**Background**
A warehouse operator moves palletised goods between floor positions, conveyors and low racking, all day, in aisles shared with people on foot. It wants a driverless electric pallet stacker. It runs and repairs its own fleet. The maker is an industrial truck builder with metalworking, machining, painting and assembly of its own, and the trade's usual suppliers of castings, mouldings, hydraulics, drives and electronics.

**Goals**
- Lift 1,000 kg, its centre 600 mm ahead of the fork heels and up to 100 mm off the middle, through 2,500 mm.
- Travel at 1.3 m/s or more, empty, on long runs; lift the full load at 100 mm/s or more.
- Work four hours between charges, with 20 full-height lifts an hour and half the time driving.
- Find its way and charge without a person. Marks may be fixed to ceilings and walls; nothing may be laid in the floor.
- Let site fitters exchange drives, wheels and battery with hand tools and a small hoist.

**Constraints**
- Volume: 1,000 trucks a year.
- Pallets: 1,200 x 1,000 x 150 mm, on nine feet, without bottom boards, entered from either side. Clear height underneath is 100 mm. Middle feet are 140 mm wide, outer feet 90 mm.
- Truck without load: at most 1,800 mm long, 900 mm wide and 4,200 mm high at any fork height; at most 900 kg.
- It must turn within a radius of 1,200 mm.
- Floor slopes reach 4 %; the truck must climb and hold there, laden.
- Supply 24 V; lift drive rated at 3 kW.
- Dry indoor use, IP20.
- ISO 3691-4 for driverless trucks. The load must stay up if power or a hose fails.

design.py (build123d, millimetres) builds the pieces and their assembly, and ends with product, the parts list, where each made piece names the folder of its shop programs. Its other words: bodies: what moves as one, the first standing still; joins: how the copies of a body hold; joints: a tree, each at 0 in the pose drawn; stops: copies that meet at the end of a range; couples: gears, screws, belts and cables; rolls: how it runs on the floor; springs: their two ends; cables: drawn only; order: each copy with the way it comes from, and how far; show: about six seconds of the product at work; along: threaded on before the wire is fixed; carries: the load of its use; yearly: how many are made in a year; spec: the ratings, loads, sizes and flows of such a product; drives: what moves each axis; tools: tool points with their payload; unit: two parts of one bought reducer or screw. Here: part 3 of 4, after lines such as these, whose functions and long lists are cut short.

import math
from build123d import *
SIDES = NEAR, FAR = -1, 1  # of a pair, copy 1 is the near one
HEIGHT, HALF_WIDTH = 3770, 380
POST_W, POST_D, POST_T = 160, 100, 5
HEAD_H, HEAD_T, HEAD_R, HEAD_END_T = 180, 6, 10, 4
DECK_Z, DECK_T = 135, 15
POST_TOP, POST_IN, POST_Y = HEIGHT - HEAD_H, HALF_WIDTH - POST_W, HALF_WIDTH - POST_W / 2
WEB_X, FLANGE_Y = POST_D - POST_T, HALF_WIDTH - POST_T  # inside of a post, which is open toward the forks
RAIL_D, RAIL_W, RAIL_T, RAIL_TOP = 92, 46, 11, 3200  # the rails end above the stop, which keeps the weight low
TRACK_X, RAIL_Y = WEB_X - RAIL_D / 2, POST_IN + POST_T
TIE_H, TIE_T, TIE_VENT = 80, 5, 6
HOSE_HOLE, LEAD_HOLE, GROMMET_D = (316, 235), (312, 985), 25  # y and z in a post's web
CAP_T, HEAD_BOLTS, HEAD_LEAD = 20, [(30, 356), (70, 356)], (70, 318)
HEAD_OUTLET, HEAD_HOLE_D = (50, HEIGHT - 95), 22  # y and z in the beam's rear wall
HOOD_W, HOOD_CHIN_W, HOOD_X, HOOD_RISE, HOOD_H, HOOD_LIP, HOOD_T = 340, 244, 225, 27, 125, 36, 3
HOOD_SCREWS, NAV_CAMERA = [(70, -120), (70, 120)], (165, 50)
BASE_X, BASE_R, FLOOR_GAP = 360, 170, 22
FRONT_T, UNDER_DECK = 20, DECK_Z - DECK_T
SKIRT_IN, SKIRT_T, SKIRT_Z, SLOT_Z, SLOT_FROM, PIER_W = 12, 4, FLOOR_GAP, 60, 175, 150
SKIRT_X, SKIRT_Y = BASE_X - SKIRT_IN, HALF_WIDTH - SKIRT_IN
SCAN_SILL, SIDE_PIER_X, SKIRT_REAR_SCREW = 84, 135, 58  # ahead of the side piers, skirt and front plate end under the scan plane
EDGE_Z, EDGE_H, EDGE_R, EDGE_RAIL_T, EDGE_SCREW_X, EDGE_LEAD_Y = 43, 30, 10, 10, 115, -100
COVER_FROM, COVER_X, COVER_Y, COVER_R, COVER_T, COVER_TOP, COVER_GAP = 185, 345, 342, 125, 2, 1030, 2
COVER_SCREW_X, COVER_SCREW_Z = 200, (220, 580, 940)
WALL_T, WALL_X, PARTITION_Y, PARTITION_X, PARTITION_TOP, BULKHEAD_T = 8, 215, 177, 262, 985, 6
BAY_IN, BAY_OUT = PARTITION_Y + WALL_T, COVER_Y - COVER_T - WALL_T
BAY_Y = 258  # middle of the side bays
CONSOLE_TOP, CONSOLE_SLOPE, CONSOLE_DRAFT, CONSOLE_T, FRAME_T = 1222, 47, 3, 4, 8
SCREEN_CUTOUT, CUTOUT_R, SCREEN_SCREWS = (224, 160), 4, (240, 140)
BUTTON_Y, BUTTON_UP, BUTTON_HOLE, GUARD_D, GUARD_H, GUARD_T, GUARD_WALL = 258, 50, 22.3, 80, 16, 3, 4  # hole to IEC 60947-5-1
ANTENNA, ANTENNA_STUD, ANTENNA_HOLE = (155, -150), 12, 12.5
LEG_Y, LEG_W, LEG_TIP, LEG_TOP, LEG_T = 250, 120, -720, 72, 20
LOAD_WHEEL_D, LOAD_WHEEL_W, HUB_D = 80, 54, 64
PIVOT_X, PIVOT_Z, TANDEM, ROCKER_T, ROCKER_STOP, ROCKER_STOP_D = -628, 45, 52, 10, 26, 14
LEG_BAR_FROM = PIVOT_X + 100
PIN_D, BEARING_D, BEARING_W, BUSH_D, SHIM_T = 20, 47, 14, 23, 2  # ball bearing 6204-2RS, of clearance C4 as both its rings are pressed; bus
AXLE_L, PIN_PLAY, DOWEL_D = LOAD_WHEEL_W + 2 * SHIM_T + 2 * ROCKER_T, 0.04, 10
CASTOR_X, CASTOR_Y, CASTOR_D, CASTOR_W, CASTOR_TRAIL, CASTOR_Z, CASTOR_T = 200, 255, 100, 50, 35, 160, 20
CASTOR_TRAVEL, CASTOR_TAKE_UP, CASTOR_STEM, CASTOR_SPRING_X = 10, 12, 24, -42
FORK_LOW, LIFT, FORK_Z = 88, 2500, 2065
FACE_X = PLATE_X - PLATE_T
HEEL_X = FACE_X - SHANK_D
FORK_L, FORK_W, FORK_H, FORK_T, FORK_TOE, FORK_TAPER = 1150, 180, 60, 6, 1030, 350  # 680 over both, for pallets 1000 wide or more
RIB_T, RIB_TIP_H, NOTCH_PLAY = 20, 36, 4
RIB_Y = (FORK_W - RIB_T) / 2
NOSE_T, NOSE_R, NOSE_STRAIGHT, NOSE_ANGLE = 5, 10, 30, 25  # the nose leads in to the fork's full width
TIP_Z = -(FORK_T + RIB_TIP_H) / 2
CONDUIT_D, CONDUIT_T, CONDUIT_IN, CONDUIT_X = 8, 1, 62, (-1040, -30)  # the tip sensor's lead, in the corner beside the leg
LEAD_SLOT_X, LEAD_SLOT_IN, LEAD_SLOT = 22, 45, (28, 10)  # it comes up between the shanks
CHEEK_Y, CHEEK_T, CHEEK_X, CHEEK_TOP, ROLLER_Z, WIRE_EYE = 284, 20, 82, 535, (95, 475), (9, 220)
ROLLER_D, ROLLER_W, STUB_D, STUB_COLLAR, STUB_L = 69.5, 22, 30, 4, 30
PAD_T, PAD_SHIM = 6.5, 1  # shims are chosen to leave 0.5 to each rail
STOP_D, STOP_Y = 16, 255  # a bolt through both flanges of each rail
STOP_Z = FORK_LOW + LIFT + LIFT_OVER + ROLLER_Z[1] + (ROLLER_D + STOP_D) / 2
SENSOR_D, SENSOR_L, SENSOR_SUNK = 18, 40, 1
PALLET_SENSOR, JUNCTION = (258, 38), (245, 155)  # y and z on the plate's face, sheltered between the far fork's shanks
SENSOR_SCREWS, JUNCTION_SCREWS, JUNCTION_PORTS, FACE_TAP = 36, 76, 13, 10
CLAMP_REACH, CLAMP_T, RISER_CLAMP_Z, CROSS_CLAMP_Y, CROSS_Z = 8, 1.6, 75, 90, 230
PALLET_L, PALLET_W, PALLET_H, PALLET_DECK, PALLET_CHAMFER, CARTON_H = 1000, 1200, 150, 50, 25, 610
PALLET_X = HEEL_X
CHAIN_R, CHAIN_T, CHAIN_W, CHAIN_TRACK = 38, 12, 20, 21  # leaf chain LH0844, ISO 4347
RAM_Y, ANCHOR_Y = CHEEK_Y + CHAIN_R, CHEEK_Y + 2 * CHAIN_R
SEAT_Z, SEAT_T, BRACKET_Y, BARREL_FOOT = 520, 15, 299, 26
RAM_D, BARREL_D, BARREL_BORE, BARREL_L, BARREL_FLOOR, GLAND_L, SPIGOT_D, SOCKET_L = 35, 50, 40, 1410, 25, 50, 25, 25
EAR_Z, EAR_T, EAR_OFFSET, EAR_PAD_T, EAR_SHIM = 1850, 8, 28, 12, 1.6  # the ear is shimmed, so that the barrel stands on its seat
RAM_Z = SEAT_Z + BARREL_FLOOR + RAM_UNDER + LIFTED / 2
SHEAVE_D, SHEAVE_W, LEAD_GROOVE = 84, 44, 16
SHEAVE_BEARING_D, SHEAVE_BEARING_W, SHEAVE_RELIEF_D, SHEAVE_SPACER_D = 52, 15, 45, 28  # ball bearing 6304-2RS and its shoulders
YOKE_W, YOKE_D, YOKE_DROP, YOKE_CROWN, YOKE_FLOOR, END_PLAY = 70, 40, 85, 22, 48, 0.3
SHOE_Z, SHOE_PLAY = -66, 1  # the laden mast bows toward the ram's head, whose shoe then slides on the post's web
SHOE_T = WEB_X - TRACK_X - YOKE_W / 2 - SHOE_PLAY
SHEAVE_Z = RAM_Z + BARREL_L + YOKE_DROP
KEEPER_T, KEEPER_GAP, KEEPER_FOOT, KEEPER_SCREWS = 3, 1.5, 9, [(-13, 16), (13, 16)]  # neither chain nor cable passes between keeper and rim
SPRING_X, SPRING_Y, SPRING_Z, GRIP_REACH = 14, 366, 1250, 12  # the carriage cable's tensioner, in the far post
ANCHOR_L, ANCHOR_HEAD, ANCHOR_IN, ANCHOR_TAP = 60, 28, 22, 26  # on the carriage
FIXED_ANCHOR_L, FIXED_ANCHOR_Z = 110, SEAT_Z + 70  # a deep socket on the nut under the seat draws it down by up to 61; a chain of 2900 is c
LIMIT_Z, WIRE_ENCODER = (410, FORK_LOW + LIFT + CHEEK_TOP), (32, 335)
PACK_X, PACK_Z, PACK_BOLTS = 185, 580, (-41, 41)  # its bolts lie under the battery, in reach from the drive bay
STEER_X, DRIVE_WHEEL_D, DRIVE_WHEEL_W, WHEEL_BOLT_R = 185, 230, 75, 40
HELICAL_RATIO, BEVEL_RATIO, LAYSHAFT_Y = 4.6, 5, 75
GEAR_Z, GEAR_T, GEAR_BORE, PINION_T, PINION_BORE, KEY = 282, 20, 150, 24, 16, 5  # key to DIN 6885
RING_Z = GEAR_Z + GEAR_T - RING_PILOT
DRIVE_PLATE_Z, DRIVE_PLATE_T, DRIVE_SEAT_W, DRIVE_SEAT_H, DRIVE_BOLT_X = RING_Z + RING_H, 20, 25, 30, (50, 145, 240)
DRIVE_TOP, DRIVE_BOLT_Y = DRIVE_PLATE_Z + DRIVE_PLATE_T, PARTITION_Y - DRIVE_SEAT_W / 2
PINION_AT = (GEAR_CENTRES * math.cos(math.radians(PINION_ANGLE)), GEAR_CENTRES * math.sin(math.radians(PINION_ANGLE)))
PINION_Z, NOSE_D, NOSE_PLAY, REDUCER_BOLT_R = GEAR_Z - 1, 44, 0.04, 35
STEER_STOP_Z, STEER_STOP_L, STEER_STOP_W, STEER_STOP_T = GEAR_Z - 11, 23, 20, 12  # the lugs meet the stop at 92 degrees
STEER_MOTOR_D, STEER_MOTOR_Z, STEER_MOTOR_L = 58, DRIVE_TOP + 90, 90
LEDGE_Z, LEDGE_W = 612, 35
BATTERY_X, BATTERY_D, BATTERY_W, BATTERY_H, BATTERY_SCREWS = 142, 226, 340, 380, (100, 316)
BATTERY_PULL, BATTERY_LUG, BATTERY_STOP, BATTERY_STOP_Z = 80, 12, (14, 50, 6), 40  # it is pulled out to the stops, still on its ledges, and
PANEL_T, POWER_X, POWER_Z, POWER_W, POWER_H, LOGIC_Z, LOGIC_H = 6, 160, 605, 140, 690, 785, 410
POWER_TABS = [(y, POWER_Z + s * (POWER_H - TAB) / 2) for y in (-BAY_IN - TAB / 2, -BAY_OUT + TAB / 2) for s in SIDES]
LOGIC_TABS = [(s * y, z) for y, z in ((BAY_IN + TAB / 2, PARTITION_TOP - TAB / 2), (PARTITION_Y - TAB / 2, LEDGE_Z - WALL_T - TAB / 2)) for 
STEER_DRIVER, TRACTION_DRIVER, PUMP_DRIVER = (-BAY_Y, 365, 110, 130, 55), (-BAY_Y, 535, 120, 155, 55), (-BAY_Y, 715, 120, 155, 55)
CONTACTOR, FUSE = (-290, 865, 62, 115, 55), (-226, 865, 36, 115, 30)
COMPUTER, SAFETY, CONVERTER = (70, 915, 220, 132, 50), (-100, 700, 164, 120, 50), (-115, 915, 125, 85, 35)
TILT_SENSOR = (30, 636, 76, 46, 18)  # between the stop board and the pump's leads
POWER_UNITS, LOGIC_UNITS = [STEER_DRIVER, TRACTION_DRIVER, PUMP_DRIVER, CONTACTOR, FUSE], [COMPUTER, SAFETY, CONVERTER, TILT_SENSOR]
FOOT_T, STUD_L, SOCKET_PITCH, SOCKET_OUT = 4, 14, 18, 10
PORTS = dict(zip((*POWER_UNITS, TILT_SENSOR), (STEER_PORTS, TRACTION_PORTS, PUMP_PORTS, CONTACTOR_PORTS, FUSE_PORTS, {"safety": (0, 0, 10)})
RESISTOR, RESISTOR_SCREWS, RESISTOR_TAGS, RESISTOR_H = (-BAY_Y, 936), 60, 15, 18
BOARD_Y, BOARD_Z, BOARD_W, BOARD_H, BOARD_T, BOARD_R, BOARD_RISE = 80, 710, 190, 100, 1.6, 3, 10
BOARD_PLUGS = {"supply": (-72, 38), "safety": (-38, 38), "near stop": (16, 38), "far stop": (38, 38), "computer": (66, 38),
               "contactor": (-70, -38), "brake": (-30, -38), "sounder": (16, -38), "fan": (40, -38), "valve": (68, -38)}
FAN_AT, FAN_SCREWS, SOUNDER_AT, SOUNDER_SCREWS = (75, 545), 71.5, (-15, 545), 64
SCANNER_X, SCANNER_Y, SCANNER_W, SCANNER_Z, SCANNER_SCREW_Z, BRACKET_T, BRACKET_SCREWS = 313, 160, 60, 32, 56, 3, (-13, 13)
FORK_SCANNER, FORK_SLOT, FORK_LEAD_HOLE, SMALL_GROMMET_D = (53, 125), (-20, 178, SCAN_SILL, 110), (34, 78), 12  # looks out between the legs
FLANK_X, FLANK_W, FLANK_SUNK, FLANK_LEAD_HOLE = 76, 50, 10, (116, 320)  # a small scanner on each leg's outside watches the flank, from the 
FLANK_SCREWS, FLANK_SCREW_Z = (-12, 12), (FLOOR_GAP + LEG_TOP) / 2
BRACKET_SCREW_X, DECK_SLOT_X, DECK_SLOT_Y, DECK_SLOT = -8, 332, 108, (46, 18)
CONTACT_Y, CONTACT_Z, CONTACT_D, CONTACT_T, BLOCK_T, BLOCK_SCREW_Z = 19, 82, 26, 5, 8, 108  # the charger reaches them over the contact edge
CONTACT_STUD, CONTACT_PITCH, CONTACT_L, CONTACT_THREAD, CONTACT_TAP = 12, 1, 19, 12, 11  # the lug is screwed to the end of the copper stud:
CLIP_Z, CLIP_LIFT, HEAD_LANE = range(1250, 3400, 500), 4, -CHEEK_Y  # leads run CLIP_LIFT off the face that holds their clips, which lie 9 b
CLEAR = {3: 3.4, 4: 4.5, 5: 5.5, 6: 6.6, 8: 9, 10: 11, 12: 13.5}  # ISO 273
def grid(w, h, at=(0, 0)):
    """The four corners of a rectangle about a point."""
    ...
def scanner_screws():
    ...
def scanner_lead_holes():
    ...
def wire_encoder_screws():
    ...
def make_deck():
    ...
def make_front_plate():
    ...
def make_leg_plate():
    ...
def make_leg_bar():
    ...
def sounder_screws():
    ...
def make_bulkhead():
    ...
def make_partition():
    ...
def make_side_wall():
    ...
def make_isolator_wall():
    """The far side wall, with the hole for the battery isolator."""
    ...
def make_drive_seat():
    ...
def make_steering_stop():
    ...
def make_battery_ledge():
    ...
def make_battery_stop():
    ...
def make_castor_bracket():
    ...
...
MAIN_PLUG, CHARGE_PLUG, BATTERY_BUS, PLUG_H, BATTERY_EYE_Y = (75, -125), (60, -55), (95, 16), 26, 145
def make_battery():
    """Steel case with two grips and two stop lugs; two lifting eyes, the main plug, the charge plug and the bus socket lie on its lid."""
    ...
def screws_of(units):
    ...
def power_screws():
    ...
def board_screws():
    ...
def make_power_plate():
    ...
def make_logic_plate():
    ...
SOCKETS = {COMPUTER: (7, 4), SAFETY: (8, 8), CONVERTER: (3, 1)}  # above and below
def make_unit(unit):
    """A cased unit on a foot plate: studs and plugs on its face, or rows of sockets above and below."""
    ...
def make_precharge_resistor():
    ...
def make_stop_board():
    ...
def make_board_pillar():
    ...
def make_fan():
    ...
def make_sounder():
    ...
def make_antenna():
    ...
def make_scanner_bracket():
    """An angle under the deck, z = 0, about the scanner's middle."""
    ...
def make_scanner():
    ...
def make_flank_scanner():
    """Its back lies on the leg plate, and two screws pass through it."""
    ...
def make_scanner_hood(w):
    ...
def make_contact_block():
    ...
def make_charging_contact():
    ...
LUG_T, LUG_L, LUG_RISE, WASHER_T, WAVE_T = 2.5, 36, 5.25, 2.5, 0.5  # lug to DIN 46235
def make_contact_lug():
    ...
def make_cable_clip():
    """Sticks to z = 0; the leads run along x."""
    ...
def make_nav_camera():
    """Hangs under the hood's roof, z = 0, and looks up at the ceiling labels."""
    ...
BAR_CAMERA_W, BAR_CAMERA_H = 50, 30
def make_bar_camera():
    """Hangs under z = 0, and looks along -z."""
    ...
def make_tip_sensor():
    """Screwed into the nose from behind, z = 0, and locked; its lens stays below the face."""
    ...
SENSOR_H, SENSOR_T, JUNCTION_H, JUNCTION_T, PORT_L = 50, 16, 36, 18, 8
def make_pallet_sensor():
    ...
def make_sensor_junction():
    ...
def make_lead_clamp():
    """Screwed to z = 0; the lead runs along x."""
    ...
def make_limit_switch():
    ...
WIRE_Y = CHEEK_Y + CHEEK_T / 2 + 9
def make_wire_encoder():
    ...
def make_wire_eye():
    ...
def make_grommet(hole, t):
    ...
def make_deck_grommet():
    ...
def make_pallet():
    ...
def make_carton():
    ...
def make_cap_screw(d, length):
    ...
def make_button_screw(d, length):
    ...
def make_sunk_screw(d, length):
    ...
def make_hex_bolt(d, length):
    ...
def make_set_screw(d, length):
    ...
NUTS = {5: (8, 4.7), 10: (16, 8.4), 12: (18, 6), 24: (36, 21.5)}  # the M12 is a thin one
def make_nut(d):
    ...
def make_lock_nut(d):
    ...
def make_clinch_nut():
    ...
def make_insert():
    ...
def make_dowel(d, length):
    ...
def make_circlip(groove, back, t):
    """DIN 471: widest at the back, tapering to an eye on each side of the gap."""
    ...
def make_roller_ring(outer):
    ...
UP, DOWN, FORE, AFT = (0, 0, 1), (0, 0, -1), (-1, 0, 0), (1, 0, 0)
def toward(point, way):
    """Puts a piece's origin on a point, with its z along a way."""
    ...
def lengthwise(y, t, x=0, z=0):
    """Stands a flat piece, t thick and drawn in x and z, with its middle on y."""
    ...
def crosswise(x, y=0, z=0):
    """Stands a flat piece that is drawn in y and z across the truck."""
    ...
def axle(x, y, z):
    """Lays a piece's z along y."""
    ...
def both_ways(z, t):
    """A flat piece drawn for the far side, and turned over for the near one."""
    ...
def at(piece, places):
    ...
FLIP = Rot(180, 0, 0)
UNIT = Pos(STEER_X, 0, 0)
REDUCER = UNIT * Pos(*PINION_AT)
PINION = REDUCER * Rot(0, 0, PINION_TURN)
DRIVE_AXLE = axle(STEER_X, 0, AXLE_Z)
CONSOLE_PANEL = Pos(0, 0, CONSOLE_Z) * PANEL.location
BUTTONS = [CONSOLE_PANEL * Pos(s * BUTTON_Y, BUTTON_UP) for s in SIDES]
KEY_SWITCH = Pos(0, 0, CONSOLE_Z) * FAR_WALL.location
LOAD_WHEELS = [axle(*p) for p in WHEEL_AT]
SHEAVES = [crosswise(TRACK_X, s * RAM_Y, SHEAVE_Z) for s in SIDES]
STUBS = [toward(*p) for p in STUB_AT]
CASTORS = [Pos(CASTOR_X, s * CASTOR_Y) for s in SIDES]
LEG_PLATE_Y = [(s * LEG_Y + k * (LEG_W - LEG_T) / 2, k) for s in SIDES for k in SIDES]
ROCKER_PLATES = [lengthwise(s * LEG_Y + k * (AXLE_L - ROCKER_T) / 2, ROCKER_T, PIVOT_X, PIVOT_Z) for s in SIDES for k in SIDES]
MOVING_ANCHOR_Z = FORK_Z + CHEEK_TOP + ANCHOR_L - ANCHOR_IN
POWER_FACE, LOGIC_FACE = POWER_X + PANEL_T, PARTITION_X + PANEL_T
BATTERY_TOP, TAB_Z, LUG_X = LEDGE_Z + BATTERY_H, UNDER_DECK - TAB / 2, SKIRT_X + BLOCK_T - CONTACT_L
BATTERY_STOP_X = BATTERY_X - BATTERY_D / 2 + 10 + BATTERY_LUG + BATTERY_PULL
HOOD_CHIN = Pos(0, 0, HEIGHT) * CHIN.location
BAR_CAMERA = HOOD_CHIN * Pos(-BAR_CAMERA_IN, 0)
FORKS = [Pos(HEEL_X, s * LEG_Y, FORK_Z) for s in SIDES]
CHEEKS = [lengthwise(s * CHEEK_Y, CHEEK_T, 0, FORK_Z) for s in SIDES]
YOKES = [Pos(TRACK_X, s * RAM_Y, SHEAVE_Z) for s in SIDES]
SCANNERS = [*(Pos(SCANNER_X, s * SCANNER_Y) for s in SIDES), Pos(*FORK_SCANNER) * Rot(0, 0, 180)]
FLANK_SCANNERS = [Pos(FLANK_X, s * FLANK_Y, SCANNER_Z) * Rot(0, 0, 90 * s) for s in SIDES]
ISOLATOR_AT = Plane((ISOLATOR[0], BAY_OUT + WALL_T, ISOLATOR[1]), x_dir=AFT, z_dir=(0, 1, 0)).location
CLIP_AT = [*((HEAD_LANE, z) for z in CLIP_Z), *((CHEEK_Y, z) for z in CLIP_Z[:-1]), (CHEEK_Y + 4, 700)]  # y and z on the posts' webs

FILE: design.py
def on_plate(y, z, along=(0, -1, 0)):
    """A place on the carriage plate's face."""
    return Plane((FACE_X, y, FORK_Z + z), x_dir=along, z_dir=FORE).location


CLAMPS = [*(on_plate(*p, UP) for p in RISER_CLAMPS), *(on_plate(*p) for p in CROSS_CLAMPS), *(CHEEKS[1] * CHEEK_EDGE.location * Pos(*p) for p in CHEEK_SCREWS)]


def bearing_places(hubs, width, depth=BEARING_W):
    return [hub * Pos(0, 0, z) for hub in hubs for z in (-width / 2, width / 2 - depth)]


def shim_places(hubs, width):
    return [hub * Pos(0, 0, z) for hub in hubs for z in (-width / 2 - SHIM_T, width / 2)]


if __name__ == "__main__":
    tab, nut_m10, screw_m4, screw_m6 = make_tab(), make_nut(10), make_cap_screw(4, 10), make_cap_screw(6, 12)
    inner_ring, outer_ring, shim = make_sleeve(28.6, PIN_D, BEARING_W), make_sleeve(BEARING_D, 29.2, BEARING_W), make_sleeve(28, PIN_D + 0.1, SHIM_T)
    assembly = Compound(children=[
        Pos(0, 0, UNDER_DECK) * make_deck(),  # Deck-1
        crosswise(0) * make_front_plate(),  # Front plate-1
        *at(make_leg_plate(), [lengthwise(y, LEG_T) for y, _ in LEG_PLATE_Y]),  # Leg plate
        *at(make_leg_bar(), [Pos(LEG_BAR_FROM, s * LEG_Y, (FLOOR_GAP + LEG_TOP) / 2) for s in SIDES]),  # Leg bar
        crosswise(FRONT_T - BULKHEAD_T) * make_bulkhead(),  # Bulkhead-1
        *at(make_partition(), [lengthwise(s * (PARTITION_Y + WALL_T / 2), WALL_T) for s in SIDES]),  # Partition
        lengthwise(NEAR * (BAY_OUT + WALL_T / 2), WALL_T) * make_side_wall(),  # Side wall-1
        lengthwise(FAR * (BAY_OUT + WALL_T / 2), WALL_T) * make_isolator_wall(),  # Isolator wall-1
        *at(make_drive_seat(), [Pos(0, s * DRIVE_BOLT_Y, DRIVE_PLATE_Z - DRIVE_SEAT_H / 2) for s in SIDES]),  # Drive seat

        Pos(FRONT_T, 0, STEER_STOP_Z - STEER_STOP_T / 2) * make_steering_stop(),  # Steering stop-1
        *at(make_battery_ledge(), both_ways(LEDGE_Z - WALL_T, WALL_T)),  # Battery ledge
        *at(make_battery_stop(), [lengthwise(s * (PARTITION_Y - BATTERY_STOP[2] / 2), BATTERY_STOP[2], BATTERY_STOP_X, LEDGE_Z + BATTERY_STOP_Z) for s in SIDES]),  # Battery stop
        *at(make_castor_bracket(), both_ways(CASTOR_Z, CASTOR_T)),  # Castor bracket
        *at(make_console_rail(), both_ways(COVER_TOP - WALL_T, WALL_T)),  # Console rail
        *at(tab, [crosswise(POWER_X - WALL_T, *p) for p in POWER_TABS]),  # Tab
        *at(tab, [crosswise(PARTITION_X - WALL_T, *p) for p in LOGIC_TABS]),  # Tab
        *at(tab, [lengthwise(s * (SKIRT_Y - SKIRT_T - WALL_T / 2), WALL_T, *p) for s in SIDES for p in skirt_side_screws()]),  # Tab
        *at(tab, [crosswise(SKIRT_X - SKIRT_T - WALL_T, s * SKIRT_REAR_SCREW, TAB_Z) for s in SIDES]),  # Tab

        Pos(POST_D, -POST_Y, DECK_Z) * Rot(0, 0, 90) * make_near_post(),  # Near post-1
        Pos(POST_D, POST_Y, DECK_Z) * Rot(0, 0, 90) * make_far_post(),  # Far post-1
        *at(make_rail(), [Pos(TRACK_X, s * RAIL_Y, DECK_Z) * Rot(0, 0, 90 - 90 * s) for s in SIDES]),  # Rail
        *at(make_cylinder_seat(), both_ways(SEAT_Z - SEAT_T, SEAT_T)),  # Cylinder seat
        *at(make_cylinder_pad(), both_ways(EAR_Z - EAR_SHIM - EAR_PAD_T, EAR_PAD_T)),  # Cylinder pad
        *at(make_post_cap(), both_ways(POST_TOP - CAP_T, CAP_T)),  # Post cap
        Pos(POST_D / 2, 0, COVER_TOP + TIE_H / 2) * make_mast_tie(),  # Mast tie-1
        *at(make_grommet(GROMMET_D, POST_T), [crosswise(WEB_X, s * y, z) for s in SIDES for y, z in (HOSE_HOLE, LEAD_HOLE)]),  # Grommet
        *at(make_hex_bolt(STOP_D, 90), [toward((WEB_X - RAIL_D, s * STOP_Y, STOP_Z), FORE) for s in SIDES]),  # Lift stop screw
        *at(make_limit_switch(), [crosswise(WEB_X, CHEEK_Y, z) * Rot(0, 180, 0) for z in LIMIT_Z]),  # Limit switch
        *at(make_button_screw(4, 12), [toward((WEB_X - 7, *p), FORE) for p in limit_screws()]),  # Limit screw
        Pos(*WIRE_ENCODER, DECK_Z) * make_wire_encoder(),  # Height encoder-1
        *at(make_cap_screw(5, 16), [Pos(*p, DECK_Z + FOOT_T) for p in wire_encoder_screws()]),  # Encoder screw
        *at(make_cable_clip(), [Plane((WEB_X, *p), x_dir=UP, z_dir=FORE).location for p in CLIP_AT]),  # Cable clip
        toward((SPRING_X, FLANGE_Y, SPRING_Z), (0, -1, 0)) * make_spring_stud(),  # Spring stud-1
        Pos(SPRING_X, SPRING_Y, SPRING_Z) * make_lead_spring(),  # Lead spring-1
        Pos(SPRING_X, SPRING_Y, SPRING_Z + SPRING_SPAN) * make_lead_grip(),  # Lead grip-1

        Pos(POST_D / 2, 0, POST_TOP + HEAD_H / 2) * make_head_beam(),  # Head beam-1
        *at(make_head_end(), [lengthwise(s * (HALF_WIDTH - HEAD_END_T / 2), HEAD_END_T, POST_D / 2, POST_TOP + HEAD_H / 2) for s in SIDES]),  # Head end
        *at(make_cap_screw(12, 25), [Pos(x, s * y, POST_TOP + HEAD_T) for s in SIDES for x, y in HEAD_BOLTS]),  # Head bolt
        Pos(0, 0, HEIGHT) * make_sensor_hood(),  # Sensor hood-1
        *at(make_button_screw(6, 10), [Pos(*p, HEIGHT + HOOD_T) for p in HOOD_SCREWS]),  # Hood screw
        Pos(*NAV_CAMERA, HEIGHT + HOOD_RISE - HOOD_T) * make_nav_camera(),  # Ceiling camera-1
        *at(make_button_screw(4, 10), [Pos(*p, HEIGHT + HOOD_RISE) for p in grid(46, 46, NAV_CAMERA)]),  # Camera screw
        BAR_CAMERA * make_bar_camera(),  # Obstacle camera-1
        *at(make_cap_screw(5, 30), [HOOD_CHIN * Pos(*p, 6 - BAR_CAMERA_H) * FLIP for p in CHIN_SCREWS]),  # Chin screw
        *at(make_clinch_nut(), [HOOD_CHIN * Pos(*p, HOOD_T) for p in CHIN_SCREWS]),  # Chin nut
        crosswise(POST_D - HEAD_T, *HEAD_OUTLET) * make_grommet(HEAD_HOLE_D, HEAD_T),  # Head grommet-1
        Pos(HEAD_LEAD[0], -HEAD_LEAD[1], POST_TOP - CAP_T) * make_grommet(HEAD_HOLE_D, CAP_T + HEAD_T),  # Cap grommet-1

        crosswise(FACE_X, 0, FORK_Z) * make_carriage_plate(),  # Carriage plate-1
        *at(make_cheek(), CHEEKS),  # Cheek
        *at(make_fork(), [FORKS[0] * Pos(0, 0, -FORK_T), FORKS[1] * FLIP]),  # Fork
        *at(make_fork_rib(), [lengthwise(s * LEG_Y + k * RIB_Y, RIB_T, HEEL_X, FORK_Z) for s in SIDES for k in SIDES]),  # Fork rib
        *at(make_fork_nose(), FORKS),  # Fork nose
        *at(make_fork_conduit(), [p * Pos(0, -s * CONDUIT_IN, -FORK_T - CONDUIT_D / 2) for p, s in zip(FORKS, SIDES)]),  # Fork conduit
        *at(make_tip_sensor(), [p * Plane((NOSE_T - FORK_L, 0, TIP_Z), x_dir=(0, 1, 0), z_dir=FORE).location for p in FORKS]),  # Tip sensor
        on_plate(*PALLET_SENSOR) * make_pallet_sensor(),  # Pallet sensor-1
        *at(make_button_screw(4, 20), [on_plate(*p) * Pos(0, 0, SENSOR_T - 4) for p in sensor_screws()]),  # Sensor screw
        on_plate(*JUNCTION) * make_sensor_junction(),  # Sensor junction-1
        *at(make_button_screw(4, 12), [on_plate(*p) * Pos(0, 0, FOOT_T) for p in junction_screws()]),  # Junction screw
        *at(make_lead_clamp(), CLAMPS),  # Lead clamp
        *at(make_button_screw(4, 10), [p * Pos(0, 0, CLAMP_T) for p in CLAMPS]),  # Clamp screw
        axle(WIRE_EYE[0], CHEEK_Y + CHEEK_T / 2, FORK_Z + WIRE_EYE[1]) * make_wire_eye(),  # Wire stud-1
        *at(make_roller_stub(), STUBS),  # Roller stub
        *at(make_roller_ring(False), [p * Pos(0, 0, STUB_COLLAR) for p in STUBS]),  # Roller inner ring
        *at(make_roller_ring(True), [p * Pos(0, 0, STUB_COLLAR) for p in STUBS]),  # Mast roller
        *at(make_circlip(STUB_GROOVE_D, 3.5, 1.5), [p * Pos(0, 0, STUB_COLLAR + ROLLER_W) for p in STUBS]),  # Roller circlip
        *at(make_sleeve(25, 6.4, PAD_SHIM), [p * Pos(0, 0, STUB_L) for p in STUBS]),  # Pad shim
        *at(make_side_pad(), [p * Pos(0, 0, STUB_L + PAD_SHIM) for p in STUBS]),  # Side pad
        *at(make_sunk_screw(6, 16), [p * Pos(0, 0, STUB_L + PAD_SHIM + PAD_T - PAD_SUNK) for p in STUBS]),  # Pad screw
        Pos(PALLET_X, 0, FORK_Z) * make_pallet(),  # Pallet-1
        *at(make_carton(), [Pos(PALLET_X, 0, FORK_Z + PALLET_DECK + k * CARTON_H) for k in range(2)]),  # Carton

        *at(make_cylinder(), [Pos(TRACK_X, s * RAM_Y, SEAT_Z) * Rot(0, 0, 45 * s) for s in SIDES]),  # Cylinder
        *at(make_sleeve(16, 8.4, EAR_SHIM), [Pos(TRACK_X + EAR_OFFSET, s * (RAM_Y + EAR_OFFSET), EAR_Z - EAR_SHIM) for s in SIDES]),  # Ear shim
        *at(make_cap_screw(8, 20), [Pos(TRACK_X + EAR_OFFSET, s * (RAM_Y + EAR_OFFSET), EAR_Z + EAR_T) for s in SIDES]),  # Ear screw
        *at(make_ram(), [Pos(TRACK_X, s * RAM_Y, RAM_Z) for s in SIDES]),  # Ram
        *at(make_yoke(), YOKES),  # Yoke
        *at(make_guide_shoe(), [yoke * crosswise(YOKE_W / 2, 0, SHOE_Z) for yoke in YOKES]),  # Guide shoe
        *at(make_sunk_screw(6, 20), [yoke * crosswise(YOKE_W / 2 + SHOE_T - PAD_SUNK, 0, SHOE_Z) for yoke in YOKES]),  # Shoe screw
        *at(make_chain_keeper(), YOKES),  # Chain keeper
        *at(make_button_screw(4, 10), [yoke * toward((-YOKE_W / 2 - KEEPER_T, *p), FORE) for yoke in YOKES for p in KEEPER_SCREWS]),  # Keeper screw
        *at(make_set_screw(8, 20), [toward((TRACK_X - SPIGOT_D / 2 - 20 + 0.025, s * RAM_Y, SHEAVE_Z + YOKE_SCREW_Z), FORE) for s in SIDES]),  # Yoke screw
        *at(make_sheave(), SHEAVES),  # Sheave
        *at(make_sleeve(30.2, PIN_D, SHEAVE_BEARING_W), bearing_places(SHEAVES, SHEAVE_W, SHEAVE_BEARING_W)),  # Sheave inner ring
        *at(make_sleeve(SHEAVE_BEARING_D, 30.8, SHEAVE_BEARING_W), bearing_places(SHEAVES, SHEAVE_W, SHEAVE_BEARING_W)),  # Sheave outer ring
        *at(make_sheave_spacer(), [p * Pos(0, 0, SHEAVE_BEARING_W - SHEAVE_W / 2) for p in SHEAVES]),  # Sheave spacer
        *at(shim, shim_places(SHEAVES, SHEAVE_W)),  # Sheave shim
        *at(make_sheave_pin(), [p * Pos(0, 0, -YOKE_W / 2) for p in SHEAVES]),  # Sheave pin
        *at(make_circlip(PIN_GROOVE_D, 2.6, 1.2), [p * Pos(0, 0, YOKE_W / 2 + END_PLAY) for p in SHEAVES]),  # Pin circlip
        *at(make_set_screw(5, 12), [Pos(TRACK_X + PIN_SCREW_X, s * RAM_Y, SHEAVE_Z + (PIN_D - PIN_PLAY / 2) / 2 + 12) for s in SIDES]),  # Pin screw
        *at(make_chain_anchor(FIXED_ANCHOR_L), [Pos(TRACK_X, s * ANCHOR_Y, FIXED_ANCHOR_Z) for s in SIDES]),  # Chain anchor
        *at(make_chain_anchor(ANCHOR_L), [Pos(TRACK_X, s * CHEEK_Y, MOVING_ANCHOR_Z) for s in SIDES]),  # Carriage anchor
        *at(nut_m10, [Pos(TRACK_X, s * y, z) for y, z in ((ANCHOR_Y, SEAT_Z), (CHEEK_Y, FORK_Z + CHEEK_TOP), (ANCHOR_Y, SEAT_Z - SEAT_T - NUTS[10][1])) for s in SIDES]),  # Anchor nut
        Pos(PACK_X, BAY_Y, PACK_Z) * make_pack_manifold(),  # Pump manifold-1
        Pos(PACK_X, BAY_Y, PACK_Z + MANIFOLD[1] / 2) * make_pack_motor(),  # Pump motor-1
        Pos(PACK_X, BAY_Y, PACK_Z - MANIFOLD[1] / 2) * make_pack_tank(),  # Oil tank-1
        *at(make_button_screw(10, 25), [toward((PACK_X + x, PARTITION_Y, PACK_Z), (0, -1, 0)) for x in PACK_BOLTS]),  # Pack bolt

        *at(make_rocker_plate(), ROCKER_PLATES),  # Rocker plate
        *at(make_sleeve(BUSH_D, PIN_D + 0.02, ROCKER_T), ROCKER_PLATES),  # Rocker bush
        *at(make_rocker_pin(), [axle(PIVOT_X, s * LEG_Y, PIVOT_Z) for s in SIDES]),  # Rocker pin
        *at(make_set_screw(6, 16), [Pos(PIVOT_X, y, PIVOT_Z + (PIN_D - PIN_PLAY) / 2 + 16) for y, _ in LEG_PLATE_Y]),  # Rocker screw
        *at(make_dowel(DOWEL_D, 28), [toward((PIVOT_X + ROCKER_STOP, y + k * LEG_T / 2, PIVOT_Z), (0, -k, 0)) for y, k in LEG_PLATE_Y]),  # Rocker dowel
        *at(make_wheel_axle(), LOAD_WHEELS),  # Wheel axle
        *at(make_wheel_hub(), LOAD_WHEELS),  # Wheel hub
        *at(make_wheel_tread(), LOAD_WHEELS),  # Wheel tread
        *at(inner_ring, bearing_places(LOAD_WHEELS, LOAD_WHEEL_W)),  # Wheel inner ring
        *at(outer_ring, bearing_places(LOAD_WHEELS, LOAD_WHEEL_W)),  # Wheel outer ring
        *at(make_wheel_spacer(), [p * Pos(0, 0, BEARING_W - LOAD_WHEEL_W / 2) for p in LOAD_WHEELS]),  # Wheel spacer
        *at(shim, shim_places(LOAD_WHEELS, LOAD_WHEEL_W)),  # Wheel shim
        *at(make_castor_stem(), CASTORS),  # Castor stem
        *at(make_castor_fork(), CASTORS),  # Castor fork
        *at(make_castor_wheel(), [p * axle(CASTOR_TRAIL, 0, CASTOR_D / 2) for p in CASTORS]),  # Castor wheel
        *at(make_nut(CASTOR_STEM), [p * Pos(0, 0, CASTOR_Z + CASTOR_T) for p in CASTORS]),  # Castor nut

        UNIT * Pos(0, 0, DRIVE_PLATE_Z) * make_drive_plate(),  # Drive plate-1
        *at(make_cap_screw(12, 45), [Pos(x, s * DRIVE_BOLT_Y, DRIVE_TOP) for s in SIDES for x in DRIVE_BOLT_X]),  # Drive bolt
        UNIT * Pos(0, 0, RING_Z) * make_slewing_inner(),  # Slewing inner ring-1
        UNIT * Pos(0, 0, RING_Z) * make_slewing_outer(),  # Slewing outer ring-1
        *at(make_cap_screw(8, 35), [UNIT * Pos(*p, DRIVE_TOP) for p in INNER_BOLTS]),  # Inner ring bolt
        *at(make_cap_screw(8, 50), [UNIT * Pos(*p, RING_Z + 18) for p in OUTER_BOLTS]),  # Outer ring bolt
        UNIT * Pos(0, 0, GEAR_Z) * make_steering_gear(),  # Steering gear-1
        UNIT * make_gearbox_housing(),  # Gearbox housing-1
        UNIT * make_gearbox_pinion(),  # Gearbox pinion-1
        UNIT * Pos(0, LAYSHAFT_Y) * make_gearbox_layshaft(),  # Gearbox layshaft-1
        DRIVE_AXLE * make_gearbox_output(),  # Gearbox output-1
        DRIVE_AXLE * make_drive_rim(),  # Drive rim-1
        DRIVE_AXLE * make_drive_tyre(),  # Drive tyre-1
        *at(make_cap_screw(10, 20), [DRIVE_AXLE * Pos(*p, -10) * FLIP for p in WHEEL_BOLTS]),  # Wheel bolt
        UNIT * Pos(0, 0, RING_Z) * make_traction_stator(),  # Traction stator-1
        UNIT * Pos(0, 0, RING_Z) * make_traction_rotor(),  # Traction rotor-1
        UNIT * Pos(0, 0, RING_Z) * make_traction_brake(),  # Traction brake-1
        UNIT * Pos(0, 0, RING_Z) * make_traction_encoder(),  # Traction encoder-1
        *at(make_cap_screw(8, 25), [UNIT * Pos(*p, RING_Z + 12) for p in MOTOR_BOLTS]),  # Motor bolt
        REDUCER * make_reducer_housing(),  # Reducer housing-1
        PINION * make_reducer_output(),  # Reducer output-1
        REDUCER * Pos(0, 0, STEER_MOTOR_Z) * make_steering_stator(),  # Steering stator-1
        REDUCER * Pos(0, 0, STEER_MOTOR_Z) * make_steering_rotor(),  # Steering rotor-1
        REDUCER * Pos(0, 0, STEER_MOTOR_Z) * make_steering_encoder(),  # Steering encoder-1
        *at(make_cap_screw(5, 20), [REDUCER * Pos(*p, DRIVE_TOP + 8) for p in REDUCER_BOLTS]),  # Reducer bolt
        PINION * Pos(0, 0, PINION_Z) * make_steering_pinion(),  # Steering pinion-1
        PINION * Pos(0, 0, PINION_Z) * make_key(),  # Pinion key-1
        PINION * Pos(0, 0, PINION_Z - 3) * make_sleeve(24, CLEAR[5], 3),  # Pinion washer-1
        PINION * Pos(0, 0, PINION_Z - 3) * FLIP * make_cap_screw(5, 12),  # Pinion screw-1

        Pos(BATTERY_X, 0, LEDGE_Z) * make_battery(),  # Battery-1
        *at(make_cap_screw(8, 20), [Pos(*p, LEDGE_Z - WALL_T) * FLIP for p in grid(*BATTERY_SCREWS, (BATTERY_X, 0))]),  # Battery screw
        crosswise(POWER_X, -BAY_Y, POWER_Z) * make_power_plate(),  # Power plate-1
        crosswise(POWER_FACE, *STEER_DRIVER[:2]) * make_unit(STEER_DRIVER),  # Steering controller-1
        crosswise(POWER_FACE, *TRACTION_DRIVER[:2]) * make_unit(TRACTION_DRIVER),  # Traction controller-1
        crosswise(POWER_FACE, *PUMP_DRIVER[:2]) * make_unit(PUMP_DRIVER),  # Pump controller-1
        crosswise(POWER_FACE, *CONTACTOR[:2]) * make_unit(CONTACTOR),  # Main contactor-1
        crosswise(POWER_FACE, *FUSE[:2]) * make_unit(FUSE),  # Main fuse-1
        crosswise(POWER_FACE, *RESISTOR) * make_precharge_resistor(),  # Precharge resistor-1
        *at(screw_m4, [crosswise(POWER_FACE + FOOT_T, *p) for p in power_screws()]),  # Power screw
        ISOLATOR_AT * make_isolator(),  # Isolator-1
        ISOLATOR_AT * make_isolator_knob(),  # Isolator knob-1
        crosswise(PARTITION_X, 0, LOGIC_Z) * make_logic_plate(),  # Logic plate-1
        crosswise(LOGIC_FACE, *COMPUTER[:2]) * make_unit(COMPUTER),  # Computer-1
        crosswise(LOGIC_FACE, *SAFETY[:2]) * make_unit(SAFETY),  # Safety controller-1
        crosswise(LOGIC_FACE, *CONVERTER[:2]) * make_unit(CONVERTER),  # Converter-1
        crosswise(LOGIC_FACE, *TILT_SENSOR[:2]) * make_unit(TILT_SENSOR),  # Tilt sensor-1
        *at(screw_m4, [crosswise(LOGIC_FACE + FOOT_T, *p) for p in screws_of(LOGIC_UNITS)]),  # Logic screw
        *at(screw_m6, [crosswise(POWER_FACE, *p) for p in POWER_TABS] + [crosswise(LOGIC_FACE, *p) for p in LOGIC_TABS]),  # Plate screw
        *at(make_board_pillar(), [crosswise(LOGIC_FACE, *p) for p in board_screws()]),  # Board pillar
        crosswise(LOGIC_FACE + BOARD_RISE, BOARD_Y, BOARD_Z) * make_stop_board(),  # Stop board-1
        *at(make_cap_screw(3, 6), [crosswise(LOGIC_FACE + BOARD_RISE + BOARD_T, *p) for p in board_screws()]),  # Board screw
        crosswise(FRONT_T, *FAN_AT) * make_fan(),  # Fan-1
        *at(make_cap_screw(4, 30), [crosswise(FRONT_T + 25, *p) for p in grid(FAN_SCREWS, FAN_SCREWS, FAN_AT)]),  # Fan screw
        crosswise(FRONT_T, *SOUNDER_AT) * make_sounder(),  # Sounder-1
        *at(screw_m4, [crosswise(FRONT_T + FOOT_T, *p) for p in sounder_screws()]),  # Sounder screw
        *at(make_scanner_bracket(), [p * Pos(0, 0, UNDER_DECK) for p in SCANNERS]),  # Scanner bracket
        *at(make_cap_screw(5, 20), [Pos(*p, DECK_Z) for p in scanner_screws()]),  # Bracket screw
        *at(make_clinch_nut(), [Pos(*p, UNDER_DECK - BRACKET_T) * FLIP for p in scanner_screws()]),  # Bracket nut
        *at(make_deck_grommet(), [Pos(DECK_SLOT_X, s * DECK_SLOT_Y, UNDER_DECK) for s in SIDES]),  # Deck grommet
        *at(make_grommet(SMALL_GROMMET_D, DECK_T), [Pos(*p, UNDER_DECK) for p in scanner_lead_holes()]),  # Scanner grommet
        *at(make_scanner(), [p * Pos(0, 0, SCANNER_Z) for p in SCANNERS]),  # Scanner
        *at(make_scanner_hood(SCANNER_W), [p * Pos(0, 0, SCANNER_Z) for p in SCANNERS]),  # Scanner window
        *at(make_button_screw(4, 8), [p * toward((-SCANNER_W / 2 - BRACKET_T, y, SCANNER_SCREW_Z), FORE) for p in SCANNERS for y in BRACKET_SCREWS]),  # Scanner screw
        *at(make_flank_scanner(), FLANK_SCANNERS),  # Flank scanner

        *at(make_scanner_hood(FLANK_W), FLANK_SCANNERS),  # Flank window
        *at(make_cap_screw(5, 50), [p * crosswise(FLANK_W / 2 - FLANK_SUNK, y, FLANK_SCREW_Z - SCANNER_Z) for p in FLANK_SCANNERS for y in FLANK_SCREWS]),  # Flank screw

        Pos(0, 0, 0) * make_skirt(),  # Skirt-1
        *at(make_button_screw(6, 12), [toward((x, s * SKIRT_Y, z), (0, s, 0)) for s in SIDES for x, z in skirt_side_screws()] + [crosswise(SKIRT_X, s * SKIRT_REAR_SCREW, TAB_Z) for s in SIDES]),  # Skirt screw
        Pos(0, 0, 0) * make_edge_rail(),  # Edge rail-1
        Pos(0, 0, 0) * make_contact_edge(),  # Contact edge-1
        *at(make_button_screw(5, 10), [toward((EDGE_SCREW_X, s * (SKIRT_Y - SKIRT_T), EDGE_Z), (0, -s, 0)) for s in SIDES] + [toward((SKIRT_X - SKIRT_T, 0, EDGE_Z), FORE)]),  # Edge screw
        crosswise(SKIRT_X, 0, CONTACT_Z) * make_contact_block(),  # Contact block-1
        *at(make_button_screw(5, 20), [crosswise(SKIRT_X + BLOCK_T, s * CONTACT_Y, BLOCK_SCREW_Z) for s in SIDES]),  # Block screw
        *at(make_lock_nut(5), [toward((SKIRT_X - SKIRT_T, s * CONTACT_Y, BLOCK_SCREW_Z), FORE) for s in SIDES]),  # Block nut
        *at(make_charging_contact(), [crosswise(SKIRT_X + BLOCK_T, s * CONTACT_Y, CONTACT_Z) for s in SIDES]),  # Charging contact
        *at(make_sleeve(24, 13, WASHER_T), [toward((SKIRT_X, s * CONTACT_Y, CONTACT_Z), FORE) for s in SIDES]),  # Contact washer
        *at(make_nut(CONTACT_STUD), [toward((SKIRT_X - WASHER_T, s * CONTACT_Y, CONTACT_Z), FORE) for s in SIDES]),  # Contact nut
        *at(make_sleeve(12, 6.4, WAVE_T), [toward((LUG_X - LUG_T, s * CONTACT_Y, CONTACT_Z), FORE) for s in SIDES]),  # Lug washer
        *at(screw_m6, [toward((LUG_X - LUG_T - WAVE_T, s * CONTACT_Y, CONTACT_Z), FORE) for s in SIDES]),  # Contact screw
        *at(make_contact_lug(), [Plane((LUG_X, s * CONTACT_Y, CONTACT_Z), x_dir=(0, s, 0), z_dir=FORE).location for s in SIDES]),  # Contact lug
        Pos(0, 0, 0) * make_cover(),  # Cover-1
        *at(make_button_screw(6, 10), [toward((COVER_SCREW_X, s * COVER_Y, z), (0, s, 0)) for s in SIDES for z in COVER_SCREW_Z]),  # Cover screw
        Pos(0, 0, COVER_TOP) * make_console_frame(),  # Console frame-1
        *at(make_insert(), [Pos(*p, COVER_TOP) * FLIP for p in console_screws()]),  # Console insert
        *at(make_cap_screw(6, 16), [Pos(*p, COVER_TOP - WALL_T) * FLIP for p in console_screws()]),  # Console screw
        Pos(0, 0, CONSOLE_Z) * make_console(),  # Console-1
        CONSOLE_PANEL * make_screen_case(),  # Screen-1
        CONSOLE_PANEL * make_screen_glass(),  # Screen glass-1
        *at(make_button_screw(4, 10), [CONSOLE_PANEL * Pos(*p, -CONSOLE_T) * FLIP for p in grid(*SCREEN_SCREWS)]),  # Screen screw
        *at(make_button_guard(), BUTTONS),  # Button guard
        *at(make_stop_button(), BUTTONS),  # Stop button
        *at(make_switch_contacts(), BUTTONS),  # Stop contacts
        Pos(*ANTENNA, CONSOLE_TOP) * make_antenna(),  # Antenna-1
        Pos(*ANTENNA, CONSOLE_TOP - CONSOLE_T) * FLIP * make_nut(ANTENNA_STUD),  # Antenna nut-1
        KEY_SWITCH * make_key_switch(),  # Key switch-1
        KEY_SWITCH * make_switch_contacts(),  # Key contacts-1
    ])


# ---------------------------------------------------------------- chains, hoses and wiring

def cable(d, finish, *corners, radius=None):
    """A run through corners, each rounded to three diameters. A corner is a point of the frame, or (body, point)."""
    way = [(c[0], Vector(c[1])) if isinstance(c[0], str) else ("frame", Vector(c)) for c in corners]
    legs = [b[1] - a[1] for a, b in zip(way, way[1:])]
    heads = [leg.normalized() for leg in legs]
    wants = [0, *((radius or 3 * d) * math.tan(math.radians(a.get_angle(b)) / 2) for a, b in zip(heads, heads[1:])), 0]
    fits = [min(1, leg.length / max(a + b, 1)) for leg, a, b in zip(legs, wants, wants[1:])]
    through = [(*way[0], heads[0])]
    for k in range(1, len(way) - 1):
        (body, corner), cut = way[k], wants[k] * min(fits[k - 1], fits[k])
        through += [(body, corner - heads[k - 1] * cut, heads[k - 1]), (body, corner + heads[k] * cut, heads[k])]
    through.append((*way[-1], heads[-1]))
    kept = [p for p, after in zip(through, through[1:]) if (after[1] - p[1]).length > 0.5] + through[-1:]
    return {"d": d, "finish": finish, "through": [[body, [round(v, 2) for v in p], [round(v, 4) for v in head]] for body, p, head in kept]}


def on(body, *points):
    return [(body, p) for p in points]


def stud(unit, name, lane):
    """From a stud or plug on the power plate straight out to a lane."""
    u, v, _ = PORTS[unit][name]
    return [(x, unit[0] + u, unit[1] + v) for x in (POWER_FACE + unit[4] + STUD_L, lane)]


def socket(unit, row, k, lane):
    """From socket k above (row 1) or below (row -1) a unit on the logic plate straight out to a height."""
    y, z, _, h, depth = unit
    count = SOCKETS[unit][row < 0]
    return [(LOGIC_FACE + depth / 2 + 2, y + (k - (count - 1) / 2) * SOCKET_PITCH, z) for z in (z + row * (h / 2 - 14 + SOCKET_OUT), lane)]


def plug(name, lane, z=None):
    """From a header of the stop board straight out to a lane, and along that to a height."""
    y, own = BOARD_Y + BOARD_PLUGS[name][0], BOARD_Z + BOARD_PLUGS[name][1]
    return [(LOGIC_FACE + BOARD_RISE + BOARD_T, y, own), (lane, y, own)] + [(lane, y, z)] * bool(z)


def link(d, finish, a, b, name, lane):
    return cable(d, finish, *stud(a, name, lane), *stud(b, name, lane)[::-1])


def to_computer(k, x):
    """Across the battery's lid in the lane x, and down into the computer's socket k."""
    end = socket(COMPUTER, 1, k, LOFT_Z)[::-1]
    return [(x, end[0][1], LOFT_Z), *end]


def out_of_post(side, k, x, dy, dz):
    """From the inside of a post's web through its upper grommet to the computer."""
    y, z = side * (LEAD_HOLE[0] + dy), LEAD_HOLE[1] + dz
    return [(WEB_LANE - 8, y, z), (x, y, z), (x, side * 250, LOFT_Z), *to_computer(k, x)]


def over_sheave(side, x):
    top = SHEAVE_Z + CHAIN_R
    return on(f"{NAME[side]} ram", (x, side * CHEEK_Y, top), (x, side * ANCHOR_Y, top))


def chain(side):
    return cable(CHAIN_T, "blackened steel", ("carriage", (TRACK_X, side * CHEEK_Y, MOVING_ANCHOR_Z + ANCHOR_HEAD)), *over_sheave(side, TRACK_X),
                 (TRACK_X, side * ANCHOR_Y, FIXED_ANCHOR_Z + ANCHOR_HEAD), radius=CHAIN_R)


def spot(place, *point):
    return tuple((place * Pos(*point)).position)


def junction_port(k, row, out=0):
    """The inner (k = -1) or outer socket above (row 1) or below the junction on the carriage."""
    return spot(on_plate(*JUNCTION), -k * JUNCTION_PORTS, row * (JUNCTION_H / 2 + PORT_L + out), JUNCTION_T / 2)


def carriage_lead():
    """From the junction through two clamps on the cheek, over the far sheave to the sprung grip, and by a slack loop to the computer."""
    low, high = (spot(clamp, u, CLAMP_REACH, CLIP_LIFT) for clamp, u in zip(CLAMPS[-2:], (-40, 14)))
    x, grip = TRACK_X - LEAD_GROOVE, (SPRING_X + GRIP_REACH, SPRING_Y, SPRING_Z + SPRING_SPAN + GRIP_H)
    top = (x - 6, high[1], high[2] + 40)
    runs = [cable(5, SIGNAL, *on("carriage", junction_port(1, 1), junction_port(1, 1, 75), low, high, top)),
            cable(5, SIGNAL, ("carriage", top), *over_sheave(FAR, x), (*grip[:2], grip[2] + 30), radius=CHAIN_R),
            cable(5, SIGNAL, (*grip[:2], grip[2] + 30), (*grip[:2], 1100), (grip[0], FLANGE_Y - 4, 1000), (grip[0], FLANGE_Y - 4, 850), (80, FLANGE_Y - 4, 850), (80, FLANGE_Y - 4, 900),
                  (WEB_LANE - 8, LEAD_HOLE[0] + 20, LEAD_HOLE[1] - 30), *out_of_post(FAR, 6, 124, 6, 2))]
    return {**runs[0], "through": runs[0]["through"] + runs[1]["through"][1:] + runs[2]["through"][1:]}


def tip_lead(side, *end):
    """Through the fork's conduit, up between its shanks and along the plate's face to the junction."""
    x, y, z, riser = HEEL_X - FORK_L + SENSOR_SUNK + SENSOR_L, side * (LEG_Y - CONDUIT_IN), FORK_Z - FORK_T - CONDUIT_D / 2, side * RISER_Y
    return cable(5, SIGNAL, *on("carriage", (x, side * LEG_Y, FORK_Z + TIP_Z), (x + 18, side * LEG_Y, FORK_Z + TIP_Z), (HEEL_X + CONDUIT_X[0] - 18, y, z), (HEEL_X + CONDUIT_X[1] + 10, y, z),
                                (HEEL_X + 5, riser, z), (HEEL_X + LEAD_SLOT_X + 8, riser, z), (HEEL_X + LEAD_SLOT_X + 8, riser, FORK_Z + 15), (FACE_LANE, riser, FORK_Z + 45), *end))


def hose(side, way, port):
    y, z = BAY_Y + PACK_PORTS[port][0], PACK_Z + PACK_PORTS[port][1]
    return cable(12, "black rubber", (TRACK_X, side * RAM_Y, SEAT_Z - SEAT_T - 35), (TRACK_X, side * RAM_Y, 400), (TRACK_X, side * HOSE_HOLE[0], HOSE_HOLE[1]),
                 *way, (296, y, 330), (296, y, z), (PACK_REAR + UNION_L, y, z), radius=45)


def pilot_hose():
    """DN2, 40 MPa: from the manifold down into a slack loop, and up to the brake."""
    y, z, port_y, port_z = BAY_Y + PILOT_AT[0], PACK_Z + PILOT_AT[1], BRAKE_PILOT[0], RING_Z + BRAKE_PILOT[1]
    return cable(5, "black rubber", (PACK_REAR + UNION_L, y, z), (322, y, z), (324, 38, z - 20), (324, 38, LOOP_Z),
                 *on("steering", (278, 38, LOOP_Z), (278, port_y, port_z), (STEER_X + BRAKE_REACH, port_y, port_z)), radius=20)


def head_lead(k, x, dy, z, *end):
    y, hole = HEAD_LANE - dy - 2, (HEAD_LEAD[0] + dy + 2, -HEAD_LEAD[1] - dy - 2)
    return cable(6, SIGNAL, *end, (60, end[-1][1], z), (60, -250, z), (*hole, z), (*hole, POST_TOP - 60), (WEB_LANE, y, POST_TOP - 160), (WEB_LANE, y, 1080), *out_of_post(NEAR, k, x, dy, -4))


def stop_lead(side):
    back = lambda depth: spot(BUTTONS[side > 0], 0, 0, -depth)
    start = plug(f"{NAME[side]} stop", 326, LOFT_Z)
    return cable(5, SIGNAL, *start, (305, start[0][1], 1048), (305, side * 205, 1048), (170, side * BUTTON_Y, 1060), back(STOP_BACK + 25), back(STOP_BACK))


def key_lead():
    back, end = lambda depth: spot(KEY_SWITCH, 0, 0, -depth), socket(CONVERTER, 1, 2, 1025)
    return cable(4, SIGNAL, back(STOP_BACK), back(STOP_BACK + 25), (240, 120, 1070), (240, 60, 1025), (240, -70, 1025), *end[::-1])


def up_to_safety(k, z):
    """From a height up the back of the cabinet into the safety controller's lower socket k."""
    end = socket(SAFETY, -1, k, 622)[::-1]
    return [(336, end[0][1], z), (336, end[0][1], 622), *end]


def scanner_lead(side, k, *way):
    y = side * (DECK_SLOT_Y + 8)
    return cable(5, SIGNAL, (328, side * (SCANNER_Y - SCANNER_W / 2), 60), (328, y, 60), (328, y, 160), *way, *up_to_safety(k, 280))


def flank_lead(side, k, *way):
    """Up through the deck, and back under the castor's bracket."""
    x, y = FLANK_LEAD_HOLE[0], side * FLANK_LEAD_HOLE[1]
    return cable(5, SIGNAL, (FLANK_X + FLANK_W / 2, y, 60), (x, y, 60), (x, y, 153), (265, y, 153), (334, side * 225, 153), *way, *up_to_safety(k, 280))


def limit_lead(k, dy, dz, z, *start):
    """Up or down the far post's web, through its grommet and round the far bay to the safety controller's upper socket k."""
    y, lane, end = LEAD_HOLE[0] + dy, 215 - dz, socket(SAFETY, 1, k, z)[::-1]
    return cable(4, SIGNAL, *start, (WEB_LANE - 8, y, LEAD_HOLE[1] + dz), (230, y, LEAD_HOLE[1] + dz), (331, lane, z + 150), (331, lane, z), (331, end[0][1], z), *end)


def phase_lead(name, y):
    start = stud(TRACTION_DRIVER, name, 327)
    return cable(7, MOTOR, *start, (327, y, start[0][2]), (327, y, LOOP_Z), *on("steering", (STEER_X + MOTOR_PLUG[0], y, LOOP_Z), (STEER_X + MOTOR_PLUG[0], y, RING_Z + MOTOR_PLUG[1])))


def encoder_loop(k, x, y, *start):
    """Down into a slack loop, and up to the traction encoder's plug k."""
    plug_y, z = ENCODER_PLUGS[k][0], RING_Z + ENCODER_PLUGS[k][1]
    return cable(6, SIGNAL, *start, (*start[-1][:2], LOOP_Z), *on("steering", (x, y, LOOP_Z), (x, plug_y, z), (STEER_X + 40, plug_y, z)))


def steering_encoder_lead(s, y, *start):
    end = (STEER_PLUG[1] + s * STEER_ENCODER_Y, STEER_MOTOR_Z + STEER_ENCODER_Z)
    return cable(6, SIGNAL, *start, (160, y, end[1]), (125, *end), (STEER_PLUG[0], *end))


def pump_lead(name, x, y, k):
    start, end = stud(PUMP_DRIVER, name, x), (BAY_Y + PUMP_STUDS[k][0], PACK_Z + MANIFOLD[1] / 2 + PUMP_STUDS[k][1])
    return cable(10, MOTOR, *start, (x, start[0][1], 606), (x, y, 606), (x, y, 680), (305, end[0], 745), (305, *end), (PACK_X + 75, *end))


def isolator_stud(s, x):
    """From one of the isolator's studs up to the lane x over the battery."""
    start = spot(ISOLATOR_AT, s * ISOLATOR_STUDS, 0, -ISOLATOR_BACK - STUD_L)
    return [start, (start[0], 228, start[2]), (x, 228, HIGH_Z)]


def resistor_lead(s, name, *way):
    (x, y, z), _ = stud(CONTACTOR, name, 0)
    tag, lane = (RESISTOR[0] + s * RESISTOR_TAGS, RESISTOR[1]), x - STUD_L / 2
    return cable(3, PLUS, (POWER_FACE + RESISTOR_H, *tag), (lane, *tag), *((lane, *p) for p in way), (lane, y + s * 5, z))


def charge_lead(side, finish):
    y, lane = CHARGE_PLUG[1] + side * 10, side * (DECK_SLOT_Y - 14)
    return cable(7, finish, (LUG_X - LUG_RISE, side * (CONTACT_Y + LUG_L), CONTACT_Z), (LUG_X - LUG_RISE, lane, CONTACT_Z), (336, lane, 160), (338, y, 160 + 60 * (side == NEAR)),
                 (338, y, LOFT_Z), (BATTERY_X + CHARGE_PLUG[0] + 25, y, LOFT_Z))


NAME = {NEAR: "near", FAR: "far"}
PLUS, MINUS, MOTOR, SIGNAL = "red rubber", "black rubber", "orange rubber", "grey rubber"
LOFT_Z, HIGH_Z, LOOP_Z = BATTERY_TOP + PLUG_H / 2, BATTERY_TOP + PLUG_H, DRIVE_TOP + 25
WEB_LANE, FACE_LANE = WEB_X - CLIP_LIFT, FACE_X - CLIP_LIFT
MAIN_X, MAIN_Y = BATTERY_X + MAIN_PLUG[0], MAIN_PLUG[1]
STEER_PLUG = (STEER_X + PINION_AT[0] + STEER_PLUG_X, PINION_AT[1])
SCREEN_PLUG = [spot(CONSOLE_PANEL, 0, 50, -SCREEN_BACK - SOCKET_OUT - out) for out in (0, 30)]
BAR_CAMERA_PLUG = [spot(BAR_CAMERA, -BAR_CAMERA_W / 2 - out, HEAD_OUTLET[0], -BAR_CAMERA_H / 2) for out in (0, 35)]
PACK_REAR = PACK_X + MANIFOLD[0] / 2

# Supply rails
#   25.6 V traction: battery (180 Ah, 300 A peak) - main plug - isolator - 250 A fuse - main contactor - the three controllers, on 35 mm2 (10 across).
#     All peaks at once: 110 + 160 + 18 + 10 = 298 A. A 47 ohm resistor across the contactor keeps the controllers' capacitors charged, so it closes without inrush.
#   25.6 V charge: the two contacts - the battery's charge plug, 60 A on 16 mm2 (7 across); the battery's own management keeps them dead until docked.
#   24 V logic: 15 A fuse - isolating converter (10 A), which the key switch turns on - stop board, 8 A fuse - computer, safety controller, fan, sounder.
#     The computer passes it on to screen, cameras and sensors, and the controllers take their logic supply with the CAN lead.
#   24 V safe: logic rail through the force-guided relays K1 and K2 in series on the stop board - contactor coil, brake, seat valve; 2.5 A.
# What drives or reads what
#   Traction motor (65 A, 110 A peak): traction controller, by three cores of 16 mm2. These, the brake's lead and both encoder leads hang in slack loops.
#   Steering motor (9 A, 18 A peak): steering controller, 30 A. Each of the two encoders has one output for its controller and one for the safety controller.
#   Pump motor (160 A): pump controller, 250 A, by two cores of 35 mm2. Pressure transmitter: computer.
#   Proportional valve (1.2 A): the pump controller's current-regulated output. The computer ramps it by the height encoder, from 120 mm/s to a creep of 10 for setting down;
#     the compensator keeps 0.7 MPa across it, so the forks sink alike at 1.3 MPa empty and 11.5 laden. The seat valve opens before the ramp and shuts after it, or at once in a stop.
#   Brake (1 A), seat valve (0.8 A) and sounder: transistors Q1 to Q3 on the stop board, switched by the computer. Fan: stop board.
#   Stop buttons: two channels through both, and through the safety controller, to K1 and K2. Either one drops the contactor and applies the brake.
#     The safety controller also takes the torque off all three controllers, on two channels of its own, so motor and brake never add up.
#     It allows no restart until K1, K2 and the contactor's mirror contact read open.
#   Five scanners (4 W each), contact edge, both limit switches, tilt sensor, traction and steering encoders: safety controller. It picks the scanners' fields by speed and steering angle,
#     and allows 1.5 m/s only cabinet first with the forks under 360; otherwise 0.3 m/s, and 0.1 m/s where a field is muted to dock or the lowered carriage shades the forward view.
#     In a bend it allows less: 1.5 m/s up to 8 degrees of steering, 1.0 up to 18, 0.8 up to 30, and 0.6 beyond.
#     Only at 0.1 m/s is the contact edge relied on: the truck then stops in 15, of the edge's 20.
#   Cameras, screen, antenna, height encoder, and fork and pallet sensors by the junction's one cable: computer.
#   CAN: computer - battery, and computer - pump, traction and steering controllers.
cables = [
    chain(NEAR), chain(FAR),
    hose(NEAR, [(235, -HOSE_HOLE[0], HOSE_HOLE[1]), (324, -205, 195), (324, 205, 195)], 0),
    hose(FAR, [(215, HOSE_HOLE[0], HOSE_HOLE[1]), (296, 285, HOSE_HOLE[1])], 1),
    pilot_hose(),
    cable(1, "steel", (WIRE_EYE[0], WIRE_Y, DECK_Z + 78), ("carriage", (WIRE_EYE[0], WIRE_Y, FORK_Z + WIRE_EYE[1] - 3))),

    cable(10, PLUS, (MAIN_X - 28, MAIN_Y, LOFT_Z), (156, MAIN_Y, LOFT_Z), (156, -40, HIGH_Z), *isolator_stud(-1, 156)[::-1]),
    cable(10, PLUS, *isolator_stud(1, 169), (169, -205, HIGH_Z), (262, -226, 960), *stud(FUSE, "in", 262)[::-1]),
    resistor_lead(1, "in", (-258, 890)), resistor_lead(-1, "plus", (-314, 915), (-314, 840)),
    cable(10, PLUS, *stud(FUSE, "out", 268), *stud(CONTACTOR, "in", 268)[::-1]),
    link(10, PLUS, CONTACTOR, PUMP_DRIVER, "plus", 268), link(10, PLUS, PUMP_DRIVER, TRACTION_DRIVER, "plus", 268), link(10, PLUS, TRACTION_DRIVER, STEER_DRIVER, "plus", 268),
    cable(10, MINUS, (MAIN_X + 14, MAIN_Y - 30, LOFT_Z), (MAIN_X + 14, -262, LOFT_Z), (295, -262, 950), *stud(PUMP_DRIVER, "minus", 295)[::-1]),
    link(10, MINUS, PUMP_DRIVER, TRACTION_DRIVER, "minus", 268), link(10, MINUS, TRACTION_DRIVER, STEER_DRIVER, "minus", 268),
    charge_lead(NEAR, PLUS), charge_lead(FAR, MINUS),
    cable(4, PLUS, *stud(FUSE, "logic", 286), (286, -226, 975), *socket(CONVERTER, 1, 0, 975)[::-1]),
